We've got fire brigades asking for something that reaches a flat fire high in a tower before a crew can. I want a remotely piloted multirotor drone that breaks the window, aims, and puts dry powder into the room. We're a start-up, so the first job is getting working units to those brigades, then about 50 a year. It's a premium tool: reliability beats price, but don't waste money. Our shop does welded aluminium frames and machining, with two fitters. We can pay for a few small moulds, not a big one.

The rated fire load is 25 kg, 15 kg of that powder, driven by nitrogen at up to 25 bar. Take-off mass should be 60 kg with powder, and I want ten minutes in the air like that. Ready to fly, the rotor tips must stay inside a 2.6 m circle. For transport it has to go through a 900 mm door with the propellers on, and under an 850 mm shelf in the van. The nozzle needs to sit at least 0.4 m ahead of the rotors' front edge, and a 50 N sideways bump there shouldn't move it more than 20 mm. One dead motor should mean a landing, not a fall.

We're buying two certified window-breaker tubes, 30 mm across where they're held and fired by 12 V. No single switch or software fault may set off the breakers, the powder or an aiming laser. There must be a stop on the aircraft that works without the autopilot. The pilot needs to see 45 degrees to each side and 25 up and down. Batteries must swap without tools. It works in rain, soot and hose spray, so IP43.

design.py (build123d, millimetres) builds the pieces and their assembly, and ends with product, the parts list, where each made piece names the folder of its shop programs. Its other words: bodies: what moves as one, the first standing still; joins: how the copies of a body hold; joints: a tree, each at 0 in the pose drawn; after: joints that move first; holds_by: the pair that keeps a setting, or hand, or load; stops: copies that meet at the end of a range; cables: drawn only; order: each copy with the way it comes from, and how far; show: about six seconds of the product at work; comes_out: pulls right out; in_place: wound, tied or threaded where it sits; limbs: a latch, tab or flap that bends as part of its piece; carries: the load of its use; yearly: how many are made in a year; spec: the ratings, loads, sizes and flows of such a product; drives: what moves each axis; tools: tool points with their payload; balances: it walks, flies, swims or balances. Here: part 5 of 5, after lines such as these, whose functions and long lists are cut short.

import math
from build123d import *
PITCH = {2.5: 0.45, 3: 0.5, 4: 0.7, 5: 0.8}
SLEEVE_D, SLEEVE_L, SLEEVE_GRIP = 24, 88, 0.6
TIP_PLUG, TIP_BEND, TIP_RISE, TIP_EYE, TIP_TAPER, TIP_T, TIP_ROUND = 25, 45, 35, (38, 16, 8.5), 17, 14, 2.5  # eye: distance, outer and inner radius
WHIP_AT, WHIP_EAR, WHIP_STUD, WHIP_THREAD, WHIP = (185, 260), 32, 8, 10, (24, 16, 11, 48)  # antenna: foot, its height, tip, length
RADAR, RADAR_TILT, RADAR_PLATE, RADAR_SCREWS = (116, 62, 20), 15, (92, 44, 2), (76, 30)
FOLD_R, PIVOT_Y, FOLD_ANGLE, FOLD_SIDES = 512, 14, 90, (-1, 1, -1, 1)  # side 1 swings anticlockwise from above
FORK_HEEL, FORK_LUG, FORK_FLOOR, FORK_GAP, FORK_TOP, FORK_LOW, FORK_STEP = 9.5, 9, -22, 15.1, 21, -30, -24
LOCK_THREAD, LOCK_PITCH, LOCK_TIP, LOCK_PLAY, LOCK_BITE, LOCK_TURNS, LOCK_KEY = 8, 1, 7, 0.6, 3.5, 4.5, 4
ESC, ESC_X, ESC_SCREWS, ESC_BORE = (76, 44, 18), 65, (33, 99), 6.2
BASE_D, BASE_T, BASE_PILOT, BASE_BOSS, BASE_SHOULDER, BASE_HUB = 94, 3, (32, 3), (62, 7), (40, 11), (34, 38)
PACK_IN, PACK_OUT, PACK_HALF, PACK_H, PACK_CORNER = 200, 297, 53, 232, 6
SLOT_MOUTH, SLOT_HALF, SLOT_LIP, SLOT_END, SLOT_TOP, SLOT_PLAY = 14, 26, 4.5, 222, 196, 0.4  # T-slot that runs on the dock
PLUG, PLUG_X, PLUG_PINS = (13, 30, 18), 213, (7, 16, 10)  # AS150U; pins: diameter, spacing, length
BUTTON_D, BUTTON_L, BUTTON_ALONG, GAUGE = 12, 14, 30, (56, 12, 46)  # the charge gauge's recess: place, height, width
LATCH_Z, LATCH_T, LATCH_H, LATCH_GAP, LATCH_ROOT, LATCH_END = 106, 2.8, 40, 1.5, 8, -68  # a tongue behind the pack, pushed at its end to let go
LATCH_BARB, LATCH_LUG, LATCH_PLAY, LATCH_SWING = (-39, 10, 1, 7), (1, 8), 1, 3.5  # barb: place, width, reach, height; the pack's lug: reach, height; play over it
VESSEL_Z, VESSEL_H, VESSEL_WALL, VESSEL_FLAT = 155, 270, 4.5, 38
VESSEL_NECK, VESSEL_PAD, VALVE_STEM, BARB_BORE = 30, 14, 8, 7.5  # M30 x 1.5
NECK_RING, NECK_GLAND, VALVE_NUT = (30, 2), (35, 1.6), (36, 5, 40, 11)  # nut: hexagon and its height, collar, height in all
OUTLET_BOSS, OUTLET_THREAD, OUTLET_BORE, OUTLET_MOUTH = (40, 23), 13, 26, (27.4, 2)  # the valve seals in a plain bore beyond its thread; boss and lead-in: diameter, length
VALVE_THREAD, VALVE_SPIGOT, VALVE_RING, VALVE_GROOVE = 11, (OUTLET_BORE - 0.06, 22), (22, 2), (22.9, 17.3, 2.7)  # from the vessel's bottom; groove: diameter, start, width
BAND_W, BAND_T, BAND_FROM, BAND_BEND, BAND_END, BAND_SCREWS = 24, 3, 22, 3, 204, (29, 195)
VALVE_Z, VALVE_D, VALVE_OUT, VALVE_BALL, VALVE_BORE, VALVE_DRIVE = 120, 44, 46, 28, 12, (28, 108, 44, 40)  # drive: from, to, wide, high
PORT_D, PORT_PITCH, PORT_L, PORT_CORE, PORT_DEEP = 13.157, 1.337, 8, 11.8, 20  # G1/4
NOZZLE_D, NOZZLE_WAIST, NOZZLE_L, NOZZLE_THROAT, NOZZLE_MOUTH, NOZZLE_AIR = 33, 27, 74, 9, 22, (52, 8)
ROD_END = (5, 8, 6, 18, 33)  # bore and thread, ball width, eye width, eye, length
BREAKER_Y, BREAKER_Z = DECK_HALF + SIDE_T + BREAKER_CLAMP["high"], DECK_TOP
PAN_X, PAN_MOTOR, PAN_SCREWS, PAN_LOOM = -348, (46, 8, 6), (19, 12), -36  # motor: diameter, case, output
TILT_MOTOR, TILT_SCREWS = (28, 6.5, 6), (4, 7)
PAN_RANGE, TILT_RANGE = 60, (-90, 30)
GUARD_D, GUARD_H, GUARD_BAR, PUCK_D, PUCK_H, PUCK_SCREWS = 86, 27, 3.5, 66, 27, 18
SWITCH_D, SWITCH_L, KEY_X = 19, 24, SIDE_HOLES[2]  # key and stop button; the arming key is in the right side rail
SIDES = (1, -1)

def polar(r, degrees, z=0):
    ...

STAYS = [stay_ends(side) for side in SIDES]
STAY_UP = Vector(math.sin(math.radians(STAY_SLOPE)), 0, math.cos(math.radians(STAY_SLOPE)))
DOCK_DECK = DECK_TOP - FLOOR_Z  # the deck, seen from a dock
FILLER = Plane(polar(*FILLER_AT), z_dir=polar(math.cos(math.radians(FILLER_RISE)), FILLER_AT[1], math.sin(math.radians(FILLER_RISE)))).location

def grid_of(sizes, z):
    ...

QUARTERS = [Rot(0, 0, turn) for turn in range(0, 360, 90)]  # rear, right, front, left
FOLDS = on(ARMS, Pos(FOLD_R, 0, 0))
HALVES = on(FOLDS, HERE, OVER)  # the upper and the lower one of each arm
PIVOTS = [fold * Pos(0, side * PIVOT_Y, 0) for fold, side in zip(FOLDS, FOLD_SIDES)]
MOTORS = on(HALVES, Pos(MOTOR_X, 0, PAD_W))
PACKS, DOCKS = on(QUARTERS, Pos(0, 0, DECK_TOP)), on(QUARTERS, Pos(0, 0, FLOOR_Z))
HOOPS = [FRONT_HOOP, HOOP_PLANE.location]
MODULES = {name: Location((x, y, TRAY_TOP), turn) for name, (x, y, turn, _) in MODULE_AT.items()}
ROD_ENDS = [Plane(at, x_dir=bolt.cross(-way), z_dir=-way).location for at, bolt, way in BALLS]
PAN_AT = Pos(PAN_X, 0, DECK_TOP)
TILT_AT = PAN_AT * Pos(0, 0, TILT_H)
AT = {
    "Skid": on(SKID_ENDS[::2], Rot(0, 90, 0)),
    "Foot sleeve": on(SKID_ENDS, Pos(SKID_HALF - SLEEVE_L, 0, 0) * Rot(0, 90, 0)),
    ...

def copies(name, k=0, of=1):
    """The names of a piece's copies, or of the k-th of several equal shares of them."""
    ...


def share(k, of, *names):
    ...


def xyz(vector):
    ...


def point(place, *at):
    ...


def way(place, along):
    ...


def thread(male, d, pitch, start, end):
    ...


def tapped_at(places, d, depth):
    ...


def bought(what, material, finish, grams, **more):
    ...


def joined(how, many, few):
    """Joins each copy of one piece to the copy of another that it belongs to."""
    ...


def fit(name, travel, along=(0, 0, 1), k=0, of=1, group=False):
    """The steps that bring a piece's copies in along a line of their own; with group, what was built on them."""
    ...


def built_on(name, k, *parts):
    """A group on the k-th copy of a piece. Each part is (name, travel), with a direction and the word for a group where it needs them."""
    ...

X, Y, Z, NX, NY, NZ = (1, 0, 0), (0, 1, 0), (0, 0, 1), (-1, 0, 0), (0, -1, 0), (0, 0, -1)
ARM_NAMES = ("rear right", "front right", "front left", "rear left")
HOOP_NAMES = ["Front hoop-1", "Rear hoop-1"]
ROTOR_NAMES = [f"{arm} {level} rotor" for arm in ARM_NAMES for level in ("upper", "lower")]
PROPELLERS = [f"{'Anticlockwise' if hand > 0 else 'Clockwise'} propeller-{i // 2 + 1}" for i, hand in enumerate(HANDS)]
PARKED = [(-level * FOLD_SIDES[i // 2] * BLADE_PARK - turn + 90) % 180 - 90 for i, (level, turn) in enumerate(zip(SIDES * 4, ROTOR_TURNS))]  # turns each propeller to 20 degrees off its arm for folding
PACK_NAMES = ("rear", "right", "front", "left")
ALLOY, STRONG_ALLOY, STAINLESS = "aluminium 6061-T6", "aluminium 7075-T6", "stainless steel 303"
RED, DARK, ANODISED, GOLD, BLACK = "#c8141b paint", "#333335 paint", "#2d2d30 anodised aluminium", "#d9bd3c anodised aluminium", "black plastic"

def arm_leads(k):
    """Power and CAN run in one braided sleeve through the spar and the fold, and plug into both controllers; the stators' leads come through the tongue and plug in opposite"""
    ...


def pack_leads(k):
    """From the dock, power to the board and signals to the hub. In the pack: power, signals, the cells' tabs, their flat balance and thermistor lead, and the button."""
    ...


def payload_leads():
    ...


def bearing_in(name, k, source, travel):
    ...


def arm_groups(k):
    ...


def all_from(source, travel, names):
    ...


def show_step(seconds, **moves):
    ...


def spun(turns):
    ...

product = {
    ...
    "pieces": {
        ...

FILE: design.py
        "Rod end": bought("rod end M5, male, right-hand, bore 5, 4.2 kN", "zinc steel", "zinc steel", 9.2, threads=[thread(True, 5, PITCH[5], (0, 0, -ROD_END[4]), (0, 0, -13))]),
        "Rod end ball": bought("rod end M5, male, right-hand, bore 5, 4.2 kN", "bearing steel", "chrome", 3.8),

        "Stator": bought("frameless outrunner motor 9024, 24 slots 28 poles, 100 rpm/V, 50 V 65 A", "electrical steel and copper", "copper", 405),
        "Magnet ring": bought("frameless outrunner motor 9024, 24 slots 28 poles, 100 rpm/V, 50 V 65 A", "steel and neodymium", "#2d2d30 paint", 255),
        "Anticlockwise propeller": bought("carbon propeller 31.5 x 10 inch, anticlockwise", "carbon composite", "#2a2a2c plastic", 210),
        "Clockwise propeller": bought("carbon propeller 31.5 x 10 inch, clockwise", "carbon composite", "#2a2a2c plastic", 210),
        "Speed controller": bought("field-oriented speed controller 6 to 14 cells, 80 A, 120 A for 3 s, CAN, lamp output, potted, with sockets", "aluminium", BLACK, 120, threads=tapped_at([(x - ESC_X, 0, 0) for x in ESC_SCREWS], 3, -6)),
        "Controller plug": bought("insulated single-pole plug 6 mm, 100 A", "PA6 and brass", BLACK, 3),
        "Phase plug": bought("insulated single-pole plug 4 mm, 70 A", "PA6 and brass", BLACK, 1.5),
        "Lamp": bought("LED navigation lamp 12 V 1 W", "PC", "#5a4526 plastic", 8),
        "Cells": bought("lithium polymer cell block 12S 44.4 V 12 Ah 15C with end plates, balance lead and thermistor", "lithium polymer", "#3b5fa8 plastic", 2950),
        "Protection board": bought("battery protection board 12S 180 A with balancer, fuse, precharge, CAN and supervised stop input", "FR4", "green plastic", 70),
        "Vent membrane": bought("vent membrane 16 mm on a self-adhesive polyester backing, bursts at 0.3 bar", "PET", "white plastic", 0.1),
        "Pack hub": bought("passive splitter for CAN and a stop line, six keyed ports, potted, adhesive base", "ABS", BLACK, 8),
        "Pack plug": bought("anti-spark battery connector AS150U with flange, shrouded female contacts, 150 A and four signal pins", "PA6 and brass", BLACK, 18),
        "Dock socket": bought("anti-spark battery connector AS150U with flange, floating male contacts, 150 A and four signal pins", "PA6 and brass", BLACK, 18),
        "Pack button": bought("sealed push button 12 mm with charge ring, 12 V 0.1 A", "aluminium", "#b8232a anodised aluminium", 6, threads=[thread(True, BUTTON_D, 0.75, (0, 0, 0), (0, 0, -BUTTON_L))]),
        "Power socket": bought("board socket XT90, keyed, 90 A", "PA6 and brass", "yellow plastic", 7),
        "Power plug": bought("cable plug XT90, keyed, 90 A", "PA6 and brass", "yellow plastic", 8),
        "Feed socket": bought("board socket with two 7 mm contacts, keyed, 150 A", "PA6 and brass", BLACK, 15),
        "Feed plug": bought("cable plug with two 7 mm contacts, keyed, 150 A", "PA6 and brass", BLACK, 16),
        **{name: bought(what, "zinc", finish, grams, threads=[thread(True, SWITCH_D, 1, (0, 0, 0), (0, 0, -SWITCH_L / 2))]) for name, what, finish, grams in (
            ("Key switch", "sealed key switch 19 mm, 1 NO, 12 V 10 A, the key comes out when off", "chrome", 28), ("Stop button", "sealed latching stop button 19 mm, twist to release, 1 NO, 60 V 1 A, with a 10 kilohm resistor across its contacts", "red plastic", 30))},
        "Autopilot": bought("triple-redundant flight controller 5 V 5 W, with two supply inputs and three isolated arming outputs", "aluminium", "#d9731c anodised aluminium", 120),
        "Damper pad": bought("adhesive damping foam pad 84 x 50 x 4", "foam", "grey foam", 3),
        **{name: bought(what, "aluminium", ANODISED, grams) for name, what, grams in (
            ("RTK receiver", "two-antenna RTK receiver 5 V 2 W", 60), ("Radio", "control and video radio with a data port and two video inputs, one of which feeds its camera, 12 V 8 W", 75), ("Converter", "potted DC converter 60 V in, 12 V 2 A and 5 V 3 A out, short-circuit proof", 45),
            ("Payload converter", "potted DC converter 60 V in, 12 V 10 A and 5 V 3 A out, short-circuit proof", 60))},
        "RTK antenna": bought("active RTK antenna 66 mm, 5 V 40 mA, MMCX socket", "ASA", "#e9e6dc plastic", 55, threads=tapped_at([(side * PUCK_SCREWS, 0, 0) for side in SIDES], 3, 6)),
        "Radio antenna": bought("stub antenna 2.4 GHz with M8 stud", "ABS", BLACK, 18, threads=[thread(True, WHIP_STUD, 1.25, (0, 0, 0), (0, 0, WHIP_THREAD))]),
        "Radar": bought("obstacle radar 77 GHz, 12 V 3 W", "PC", "#454547 plastic", 130, threads=tapped_at([place.position for place in grid_of(RADAR_SCREWS, 0)], 4, 8)),
        **{name: bought(what, "aluminium", ANODISED, grams, threads=tapped_at([(side * screws, 0, 0) for side in SIDES], d, high - 0.5)) for name, what, grams, screws, d, high in (
            ("Pan motor", "gimbal servo motor 46 mm with driver, encoder, bearings and slip ring, 12 V 1 A", 45, PAN_SCREWS[0], 3, PAN_MOTOR[1]),
            ("Pan rotor", "gimbal servo motor 46 mm with driver, encoder, bearings and slip ring, 12 V 1 A", 30, PAN_SCREWS[1], 3, PAN_MOTOR[2]),
            ("Tilt motor", "gimbal servo motor 28 mm with driver, encoder and bearings, 12 V 0.6 A", 18, TILT_SCREWS[0], 2.5, TILT_MOTOR[1]),
            ("Tilt rotor", "gimbal servo motor 28 mm with driver, encoder and bearings, 12 V 0.6 A", 14, TILT_SCREWS[1], 2.5, TILT_MOTOR[2]))},
        "Camera": bought("camera module 1080p, 12 V 2 W", "aluminium and glass", BLACK, 30),
        "Fixed camera": bought("sealed camera module 1080p, 90 degrees wide, 12 V 2 W through its coaxial lead", "aluminium and glass", BLACK, 40),
        "Laser": bought("green aiming laser module 1 W, 12 V, with thermal cut-out", "brass", BLACK, 12),

        "Vessel": bought("powder vessel 20 L with filler, gauge, relief valve and charging valve, built to order and certified for 25 bar by a vessel maker", ALLOY, RED, 5200,
                         threads=[thread(False, VESSEL_NECK, 1.5, (0, 0, 0), (0, 0, OUTLET_THREAD)), *tapped_at([polar(BAND_SCREWS[0], turn) for turn in range(0, 360, 90)], 5, VESSEL_PAD - 3),
                                  thread(False, VESSEL_NECK, 1.5, *[point(Pos(0, 0, -VESSEL_Z) * FILLER, 0, 0, -deep) for deep in (NECK_GLAND[1], VESSEL_PAD + 3)])]),
        "Filler cap": bought("filler cap M30 x 1.5 with a groove that vents before it comes off, 25 bar", "aluminium", ANODISED, 60, threads=[thread(True, VESSEL_NECK, 1.5, (0, 0, -NECK_GLAND[1]), (0, 0, -VESSEL_PAD))]),
        "Valve nut": bought("lock nut M30 x 1.5", "aluminium", "aluminium", 15, threads=[thread(False, VESSEL_NECK, 1.5, (0, 0, 0), (0, 0, VALVE_NUT[3]))]),
        "Valve": bought("angle ball valve DN12, 40 bar, with spring-return gear motor actuator 12 V 10 W", "aluminium", "#c9b4b0 anodised aluminium", 420,
                        threads=[thread(True, VESSEL_NECK, 1.5, (0, 0, VALVE_D / 2), (0, 0, VESSEL_Z - VALVE_Z + VALVE_THREAD)), thread(False, PORT_D, PORT_PITCH, (-VALVE_OUT, 0, 0), (PORT_L + 2 - VALVE_OUT, 0, 0))]),
        "Valve ball": bought("angle ball valve DN12, 40 bar, with spring-return gear motor actuator 12 V 10 W", "stainless steel 316", "chrome", 70),
        "Hose tail": bought("hose tail G1/4 with captive seal, hose 10 mm, 40 bar", "stainless steel 316", "stainless steel", 24, threads=[thread(True, PORT_D, PORT_PITCH, (0, 0, 0), (0, 0, -PORT_L))]),
        "Hose clip": bought("ear clamp for a 16 mm hose", "stainless steel 304", "stainless steel", 3, flexible=True),
        "Hose": bought("braided extinguisher hose 10 x 16, 40 bar", "rubber EPDM", "black rubber", 55),
        "Window breaker": bought("certified window breaker tube, fired by 12 V 2 A", "aluminium", ANODISED, 320),
    },
    "bodies": {
        "frame": ["Deck-1"],
        **{f"{arm} arm": share(k, 4, "Spine", "Nose liner", "Pivot bush", "Controller housing", "Housing screw", "Speed controller", "Controller screw", "Motor mount", "Mount screw", "Nose screw", "Lamp", "Motor base", "Motor screw",
                               "Controller plug", "Phase plug", "Lead guard", "Stator", "Motor bearing outer ring") for k, arm in enumerate(ARM_NAMES)},
        **{f"{arm} lock": share(k, 4, "Lock screw", "Lock ring") for k, arm in enumerate(ARM_NAMES)},
        **{rotor: [PROPELLERS[i], *share(i, 8, "Rotor cap", "Magnet ring", "Rotor shaft", "Motor bearing inner ring", "Circlip", "Propeller washer", "Propeller screw")] for i, rotor in enumerate(ROTOR_NAMES)},
        **{f"{pack} pack": share(k, 4, "Pack case", "Pack lid", "Cells", "Cell pad", "Edge pad", "End pad", "Protection board", "Pack plug", "Plug screw", "Pack button", "Button nut", "Vent membrane")
           for k, pack in enumerate(PACK_NAMES)},
        "pan": share(0, 1, "Pan rotor", "Gimbal yoke", "Yoke screw", "Tilt rotor", "Tilt rotor screw", "Tilt axle", "Axle bush", "Tilt bearing inner ring"),
        "tilt": share(0, 1, "Camera head", "Head cover", "Cover screw", "Tilt motor", "Tilt motor screw", "Tilt bearing outer ring", "Camera", "Laser"),
        "valve ball": ["Valve ball-1"],
    },
    "joins": [
        *[join for pieces in (
            (HOOP_NAMES, ["Skid-1"]), (HOOP_NAMES, ["Skid-2"]), ("Crossbar", HOOP_NAMES), (HOOP_NAMES, "Deck"), ("Leg sleeve", "Front hoop"), ("Side rail", "Deck"), ("Shelf rail", "Deck"), ("Lance block", "Deck"), ("Front strut", "Lance block"),
            ("Front strut", ["Crossbar-1"]), ("Radar plate", ["Crossbar-1"]), ("Handle block", "Rear hoop"), ("Handle", "Handle block"), ("Handle", "Deck"), ("Post", "Deck"), ("Corner brace", "Deck"),
            ("Post", "Post head"), ("Corner brace", "Post head"), ("Gusset", "Post"), ("Gusset", "Deck"),
            ("Tail boom", "Rear hoop"), ("Tail boom", "Deck"), ("Stop plate", "Tail boom"), ("Stop guard", "Stop plate"), ("Camera sleeve", "Lance block")) for join in joined("weld", *pieces)],
        # Epoxy on tubes and motor parts, heat-conducting epoxy on camera and laser, solvent cement on the plastics, and the own adhesive of pads, hub and membrane
        *[join for pieces in (
            ("Skid tip", "Skid"), ("Fold fork", "Spar"), ("Stator", "Motor base"), ("Magnet ring", "Rotor cap"), ("Cell pad", "Cells"), ("Edge pad", "Cells"), ("End pad", "Cells"), (copies("End pad")[1::2], "Pack case"),
            ("Protection board", copies("End pad")[::2]), ("Vent membrane", "Pack lid"), ("Pack lid", "Pack case"), ("Pack hub", "Lower plate"), ("Damper pad", "Tray"), ("Hatch gasket", "Canopy"),
            ("Autopilot", "Damper pad"), ("Lance tail", "Lance"), ("Lance ferrule", "Lance"), ("Antenna guard", "Mast"), ("Tilt axle", "Gimbal yoke"), ("Tilt bearing outer ring", "Head cover"),
            ("Camera", "Camera head"), ("Laser", "Camera head"), ("Fixed camera", "Camera sleeve"), ("Lead guard", "Motor mount"), ("Shell block", "Shell"), ("Canopy boss", "Shell"), ("Mast bush", "Mast"),
            ("Axle bush", "Tilt axle"), ("Fork liner", "Fold fork"), ("Nose liner", "Spine")) for join in joined("glue", *pieces)],
        # The bearings have a light press against a shoulder, with retaining compound
        *[join for pieces in (
            ("Spar pin", "Spar"), ("Pivot bush", "Spine"), ("Rotor shaft", "Rotor cap"), ("Motor bearing outer ring", "Motor base"), ("Motor bearing inner ring", "Rotor shaft"),
            ("Tilt bearing inner ring", "Tilt axle")) for join in joined("press", *pieces)],
        # Sleeves are stretched on, standoffs and nuts clinched, knurled inserts set hot, plugs held by their contacts and the hose by its barbs
        *[join for pieces in (
            ("Foot sleeve", "Skid"), ("Standoff", ["Upper plate-1", "Tray-1"]), ("Canopy insert", "Canopy boss"), ("Shell insert", "Shell block"), ("Module nut", "Tray"),
            ("Power plug", "Power socket"), ("Feed plug", "Feed socket"), ("Controller plug", "Speed controller"), ("Phase plug", "Speed controller"), ("Hose tail", "Hose")) for join in joined("press", *pieces)],
        *[join for pieces in (("Spar clamp", "Spar"), ("Mast clamp", "Mast"), ("Breaker clamp", "Window breaker"), ("Stay collar", "Lance")) for join in joined("clamp", *pieces)],
        *joined("clamp", "Hose clip", "Hose"),
        # Screws without a lock nut take thread locker, and the hose tails take sealant
        *joined("tie", "Cable tie", "Front strut"), *joined("tie", "Boom tie", "Tail boom"), *joined("snap", "Deck grommet", "Deck"), *joined("snap", "Plate grommet", "Lower plate"), *joined("snap", "Tray grommet", "Tray"),
        *joined("solder", "Power socket", "Distribution board"), *joined("solder", "Feed socket", "Distribution board"),
    ],
    "joints": [
        *[{"name": f"{arm} lock", "type": "screw", "on": "frame", "moves": f"{arm} lock", "at": point(FOLDS[k], 0, 0, FORK_LOW), "axis": list(NZ), "pitch": LOCK_PITCH, "range": [0, 360 * LOCK_TURNS]} for k, arm in enumerate(ARM_NAMES)],
        # The arm swings level, so its weight doesn't move it; the lock has a hole for the open and one for the folded arm
        *[{"name": f"{arm} fold", "type": "hinge", "on": "frame", "moves": f"{arm} arm", "at": point(PIVOTS[k], 0, 0, 0), "axis": [0, 0, FOLD_SIDES[k]], "range": [0, FOLD_ANGLE],
           "after": {f"{arm} lock": 360 * LOCK_TURNS, **{ROTOR_NAMES[i]: PARKED[i] for i in (2 * k, 2 * k + 1)}}, "holds_by": share(k, 4, "Lock screw", "Spine")} for k, arm in enumerate(ARM_NAMES)],
        # A seated pack is caught by its latch; once that is pushed aside, the pack is lifted out by hand
        *[{"name": f"{pack} pack", "type": "slide", "on": "frame", "moves": f"{pack} pack", "at": point(PACKS[k], PLUG_X, 0, SLOT_TOP / 2), "axis": list(Z), "range": [0, SLOT_TOP], "comes_out": True,
           "after": {f"{pack} latch": LATCH_SWING}, "holds_by": "hand"} for k, pack in enumerate(PACK_NAMES)],
        *[{"name": rotor, "type": "hinge", "on": f"{ARM_NAMES[i // 2]} arm", "moves": rotor, "at": point(MOTORS[i], 0, 0, BASE_HUB[1] / 2), "axis": way(MOTORS[i], Z)} for i, rotor in enumerate(ROTOR_NAMES)],
        {"name": "pan", "type": "hinge", "on": "frame", "moves": "pan", "at": point(PAN_AT, 0, 0, PAN_MOTOR[1]), "axis": list(Z), "range": [-PAN_RANGE, PAN_RANGE]},
        {"name": "tilt", "type": "hinge", "on": "pan", "moves": "tilt", "at": point(TILT_AT, 0, 0, 0), "axis": list(Y), "range": list(TILT_RANGE)},
        {"name": "valve", "type": "hinge", "on": "frame", "moves": "valve ball", "at": [0, 0, VALVE_Z], "axis": list(X), "range": [0, 90]},
    ],
    "limbs": [{"name": f"{pack} latch", "of": f"Pack dock-{k + 1}", "at": point(PACKS[k], PACK_IN - LATCH_GAP - LATCH_T / 2, LATCH_ROOT, LATCH_Z), "axis": list(NZ), "range": [0, LATCH_SWING],
               "box": [[PACK_IN - 2 * LATCH_T, LATCH_END - 1, DOCK_DECK + LATCH_Z + (LATCH_BARB[3] - LATCH_H - LATCH_GAP) / 2], [PACK_IN + 1.5 * LATCH_BARB[2], LATCH_ROOT, DOCK_DECK + LATCH_Z + (LATCH_BARB[3] + LATCH_H + LATCH_GAP) / 2]]} for k, pack in enumerate(PACK_NAMES)],
    "stops": [
        *[{"joint": f"{arm} {joint}", "at": at, "between": [f"Fold fork-{k + 1}", other]} for k, arm in enumerate(ARM_NAMES) for joint, at, other in (
            ("fold", 0, f"Spine-{k + 1}"), ("fold", FOLD_ANGLE, f"Controller housing-{2 * k + 2}"), ("lock", 360 * LOCK_TURNS, f"Lock screw-{k + 1}"))],
        *[{"joint": f"{pack} pack", "at": 0, "between": [f"Pack case-{k + 1}", "Deck-1"]} for k, pack in enumerate(PACK_NAMES)],
    ],
    # 100 rpm/V gives 0.095 N m an ampere: 4.3 N m at 45 A and 6.2 N m at 65 A. In hover a propeller takes 3.2 N m at 60 kg, and 4.0 N m at 75 kg,
    # which is the whole rated load on top of the aircraft as drawn. The peak, at 4,150 rpm, lifts 116 kg
    "drives": [
        *[{"joint": rotor, "by": share(i, 8, "Stator", "Magnet ring"), "rated": 4.3, "peak": 6.2, "speed": 24900} for i, rotor in enumerate(ROTOR_NAMES)],
        {"joint": "pan", "by": ["Pan motor-1", "Pan rotor-1"], "rated": 0.08, "peak": 0.15, "speed": 90},
        {"joint": "tilt", "by": ["Tilt motor-1", "Tilt rotor-1"], "rated": 0.025, "peak": 0.04, "speed": 90},
        {"joint": "valve", "by": ["Valve-1", "Valve ball-1"], "rated": 2, "peak": 3, "speed": 90},
    ],
    # The rated load is 25 kg; the vessel takes 15 kg of powder. At 25 bar its wall bears 98 MPa, a third of what bursts it.
    # The autopilot touches down at 0.3 m/s, which the welded gear takes without a set
    "tools": [{"on": "Vessel-1", "at": [0, 0, VESSEL_Z + VESSEL_H / 2], "payload_kg": 25}],
    "carries": [{"on": ["Vessel-1"], "newtons": 245}],
    "balances": True,
    # Rails
    #   44.4 V: four 12S 12 Ah packs in parallel, 180 A each behind its own protection board, on AS150U plugs and 8 AWG leads to 150 A sockets of the distribution board; 200 to 280 A in hover, 520 A for seconds.
    #   Each pack reports its cells, temperature and current by CAN, through its plug's signal pins and the hub. It precharges, and closes only onto a bus within 0.5 V of its own; the autopilot arms only with all four.
    #   Flight, 12 V 2 A and 5 V 3 A: the converter, behind its own 2 A fuse on the distribution board, feeds radio, autopilot and RTK receiver.
    #   Payload, 12 V 10 A and 5 V 3 A: the payload converter, behind its own 5 A fuse, feeds the payload board (7 A with all on) and the autopilot's second input.
    # Loads
    #   Eight motors, 65 A: each on its own 80 A controller, fed by a 10 AWG pair from an XT90 socket, with three 12 AWG phase leads. They have no brake or encoder: the controller reads the back-EMF.
    #   Controllers: one CAN lead an arm from the autopilot, linked on from the lower to the upper one, whose lamp output feeds the arm's lamp.
    #   Valve 0.9 A, laser 0.5 A and two breakers 2 A: each has its own fuse, lead and kind of plug on the payload board, and three switches in series: the key, an arming switch that the autopilot drives
    #   (one each for breakers, valve and laser), and its own switch, which the board's controller drives on the command that it gets straight from the radio. All four are off without power, and the valve springs shut.
    #   The autopilot arms them only in the air, and holds the laser off while the tilt encoder reads more than 30 down.
    #   Gimbal motors with their encoders, and the camera: the board's fused gimbal lead to the pan motor, then its slip ring and the hollow tilt axle. Video: a lead from there to the radio. The fixed camera has its own coaxial lead to the radio, which feeds it. Radar: the board's fused radar lead.
    #   RTK and radio antennas: coaxial leads with MMCX plugs, through the masts and along the deck.
    # Lost link: the payload is disarmed and the rotors keep running. The autopilot hovers, flies home and lands, and stops the motors only once it is on the ground.
    # Stop: the stop button, through the hub, opens the protection switches of all four packs without the autopilot; a broken stop lead stops nothing in flight, but the packs report it, and the autopilot then won't start the motors. A shorted one still opens all four packs, until a second resistor sets it apart from a press. The ground station's stop disarms the payload;
    #   it stops the motors only on the ground, or by a separate guarded command. Each pack's button opens its own switch.
    "cables": [*[cable for k in range(4) for cable in (*arm_leads(k), *pack_leads(k))], *payload_leads()],
    "order": [
        # The gear is welded in a jig
        {"put": copies("Skid")},
        *[{"group": hoop.lower(), "steps": [{"put": [hoop]}, all_from(way(HOOPS[k], NY), 60, [f"Crossbar-{k + 1}"])]} for k, hoop in enumerate(HOOP_NAMES)],
        *fit("Front hoop", 30, Y, group=True), *fit("Rear hoop", 30, Y, group=True), *fit("Leg sleeve", 25, NZ), *fit("Deck", 30), all_from(NZ, 30, copies("Side rail")), *fit("Front strut", 30), *fit("Lance block", 60, NX), *fit("Shelf rail", 30), *fit("Radar plate", 20),
        *fit("Tail boom", 30), *fit("Stop plate", 20), *fit("Stop guard", 20), all_from(NZ, 20, copies("Camera sleeve")),
        *fit("Handle block", 20, Y), all_from(way(HOOPS[1], Z), 30, copies("Handle")), *fit("Post", 20), all_from(Z, 20, copies("Corner brace")), all_from(Z, 20, copies("Gusset")), *fit("Post head", 20),
        *fit("Foot sleeve", SLEEVE_L + 5), *fit("Skid tip", TIP_PLUG + 5, X), *fit("Deck grommet", 10),
        *fit("Key switch", 30), *fit("Key nut", 25), *fit("Stop button", 30), *fit("Stop nut", 25), *fit("Breaker clamp", 30), *fit("Breaker screw", 55),
        *[{"put": [nut], "path": [way(place, (0, 0, 24)), [0, 0, math.copysign(160, place.position.Z - BREAKER_Z)]]} for nut, place in zip(copies("Breaker nut"), AT["Breaker nut"])],
        # Motors and folding arms
        *[group for k in range(4) for group in arm_groups(k)],
        # Centre frame
        *[built_on("Pack dock", k, ("Dock socket", 25), ("Socket screw", 15)) for k in range(4)], *[built_on("Mast", k, ("Mast clamp", 30, (2 * k - 1, 0, 0)), ("Mast bush", 10)) for k in range(2)],
        built_on("Lower plate", 0, ("Plate grommet", 10), ("Pack hub", 10), ("Pack dock", 45, X, "group"), ("Dock screw", 20), ("Dock nut", 10), ("Mast", 20, Z, "group"), ("Mast screw", 45), ("Mast nut", 15)),
        built_on("Distribution board", 0, ("Power socket", 10), ("Feed socket", 10)),
        {"group": "upper plate-1", "steps": [{"put": ["Upper plate-1"]}, *fit("Standoff", 15, NZ, 0, 2), *fit("Pillar", 10), *fit("Pillar screw", 15, Z, 0, 2)]},
        {"group": "tray-1", "steps": [{"put": ["Tray-1"]}, *fit("Standoff", 15, NZ, 1, 2), *fit("Module nut", 10), *fit("Tray grommet", 10), all_from(Z, 20, share(0, 1, "Damper pad", "Payload board", *MODULES)),
                                      *fit("Autopilot", 20), *fit("Module screw", 30), *fit("Board screw", 10, Z, 1, 2)]},
        *fit("Lower plate", 30, group=True), *fit("Spar", 30, NX, group=True), *fit("Post screw", 60),
        *fit("Upper plate", 30, group=True), *fit("Frame screw", 65), *fit("Frame nut", 15), *fit("Spar pin", 15),

        # Each arm is pinned with its lock backed off, its leads are drawn through from the centre by their slim plugs, and the housings are plugged in and closed
        *fit("Spine", 40, X, group=True), *fit("Pivot pin", 55), *fit("Pivot screw", 15), *fit("Controller housing", 30, group=True),
        *[{"put": share(i, 8, "Housing screw"), "path": [way(half, (0, 0, 100)), way(half, (120, 0, 0))]} for i, half in enumerate(HALVES)],
        *fit("Distribution board", 110, group=True), *fit("Board screw", 10, Z, 0, 2), *fit("Power plug", 15), *fit("Feed plug", 15), *fit("Tray", 20, group=True), *fit("Pillar screw", 15, Z, 1, 2),
        # Skin
        *[built_on("Canopy boss", k, ("Canopy insert", 10)) for k in range(4)], built_on("Shell", 0, ("Canopy boss", 20, NZ, "group")),
        *[built_on("Shell block", k, ("Shell insert", 10)) for k in range(len(AT["Shell block"]))], *fit("Shell block", 20, group=True), *fit("Shell screw", 15),
        *fit("Shell", 240, group=True), built_on("Canopy", 0, ("Hatch gasket", 20)), *fit("Canopy", 20, group=True), *fit("Canopy screw", 120),
        # Powder circuit
        built_on("Vessel", 0, ("Vessel band", 20, NZ), ("Vessel screw", 15)),
        *fit("Vessel", 140, NZ, group=True), *fit("Band screw", 200),
        *[{"put": [nut], "path": [[0, 0, 40], way(quarter, (240, 0, 0))]} for nut, quarter in zip(copies("Band nut"), QUARTERS)],
        built_on("Filler cap", 0, ("Filler seal", 20, NZ)), *fit("Filler cap", 20, group=True),
        {"group": "valve-1", "steps": [{"put": ["Valve-1", "Valve ball-1"]}, *fit("Valve nut", 40), *fit("Valve seal", 20)]}, *fit("Valve", 30, NZ, group=True), *fit("Hose tail", 15),
        built_on("Hose", 0, ("Hose clip", 25, NZ)), {"put": ["@hose-1"], "in_place": "threaded"},  # it is bent and pushed over both tails
        built_on("Lance", 0, ("Lance tail", 35), ("Lance seal", 12), ("Stay collar", 320, NX), ("Lance ferrule", 35), ("Nozzle cage", 90), ("Nozzle ring", 30), ("Nozzle", 20)),
        *fit("Lance", 40, group=True), *fit("Pinch screw", 25), *fit("Pinch nut", 12),
        *[{"group": f"lance stay-{k + 1}", "steps": [{"put": [f"Lance stay-{k + 1}"]}, *[step for i in (2 * k, 2 * k + 1) for step in (
            all_from(way(ROD_ENDS[i], Z), 10, [f"Jam nut-{i + 1}"]), all_from(way(ROD_ENDS[i], Z), 20, share(i, 4, "Rod end", "Rod end ball")))]]} for k in range(2)],
        *[all_from(xyz((STAYS[k][2] - STAY_UP).normalized()), 20, [f"@lance stay-{k + 1}"]) for k in range(2)],
        *fit("Collar bolt", 25), *fit("Collar nut", 12), *fit("Leg bolt", 40), *fit("Leg nut", 15),
        # Breakers, sensors and camera
        *fit("Window breaker", 50), *fit("Radar", 20), *fit("Radar screw", 12), {"put": copies("Cable tie"), "in_place": "tied"}, *[{"put": [tie], "in_place": "tied"} for tie in copies("Boom tie")], *fit("Fixed camera", 45), *fit("Radio antenna", 15, NZ), *fit("Antenna nut", 10),
        *[built_on("Antenna guard", k, ("RTK antenna", 10), ("Antenna screw", 12)) for k in range(2)], *fit("Antenna guard", 30, group=True),
        {"group": "head cover-1", "steps": [{"put": ["Head cover-1"]}, bearing_in("Tilt bearing", 1, NZ, 10)]},
        {"group": "camera head-1", "steps": [{"put": ["Camera head-1"]}, all_from(Y, 20, ["Tilt motor-1", "Tilt rotor-1"]), *fit("Tilt motor screw", 40), *fit("Laser", 35),
                                             *fit("Head cover", 10, NY, group=True), *fit("Cover screw", 20)]},
        # The tilt axle is pressed in against a hooked anvil, which reaches the inner ring's back through the empty lens hole; the camera is plugged in and bonded last
        {"group": "gimbal yoke-1", "steps": [{"put": ["Gimbal yoke-1"]}, all_from(NZ, 20, ["Pan motor-1", "Pan rotor-1"]), *fit("Yoke screw", 12), *fit("Camera head", 70, group=True), *fit("Tilt rotor screw", 25),
                                             *fit("Tilt axle", 25, NZ), *fit("Axle bush", 25), *fit("Camera", 45)]},
        *fit("Gimbal yoke", 20, group=True), *fit("Pan motor screw", 170),
        # Propellers and packs
        *[all_from(way(MOTORS[level], Z), 15, PROPELLERS[level::2]) for level in range(2)], *fit("Propeller washer", 10), *fit("Propeller screw", 20),
        *[group for k in range(4) for group in (
            built_on("Pack lid", k, ("Vent membrane", 5), ("Pack button", 20), ("Button nut", 12)),
            built_on("Cells", k, ("Cell pad", 10), ("Edge pad", 10), ("End pad", 10), ("Protection board", 20)),
            built_on("Pack case", k, ("Pack plug", 45), ("Plug screw", 40), ("Cells", 240, Z, "group"), ("Pack lid", 25, Z, "group")))],
        *fit("Pack case", 210, group=True),
    ],
    "show": [
        show_step(0.5, lock=360 * LOCK_TURNS, rotors=PARKED), show_step(0.9, fold=FOLD_ANGLE), show_step(0.9, fold=0), show_step(0.4, lock=0),
        {**show_step(1.5, rotors=spun(3), pan=-40, tilt=-30), "steady": True}, {**show_step(1, rotors=spun(5), pan=30, tilt=30), "steady": True}, {**show_step(1.5, rotors=spun(8), pan=0, tilt=0, valve=90), "steady": True},
    ],
    "spec": {
        "grams": 45000,  # the target, which the aircraft as drawn misses by some 4.5 kg: the 60 kg take-off mass less 15 kg of powder; vessel, valve, lance and breakers are the other 10 kg of the rated load
        "volts": 44.4, "ip": 43,
        "flows": [{"of": "dry powder in nitrogen", "bar": 25, "in": [0, 0, VESSEL_Z + VESSEL_PAD - 3], "out": point(AT["Nozzle"][0], 0, 0, NOZZLE_L - 45), "open": {"valve": 90}, "shut": {"valve": 0}, "bore": 7}],
    },
}
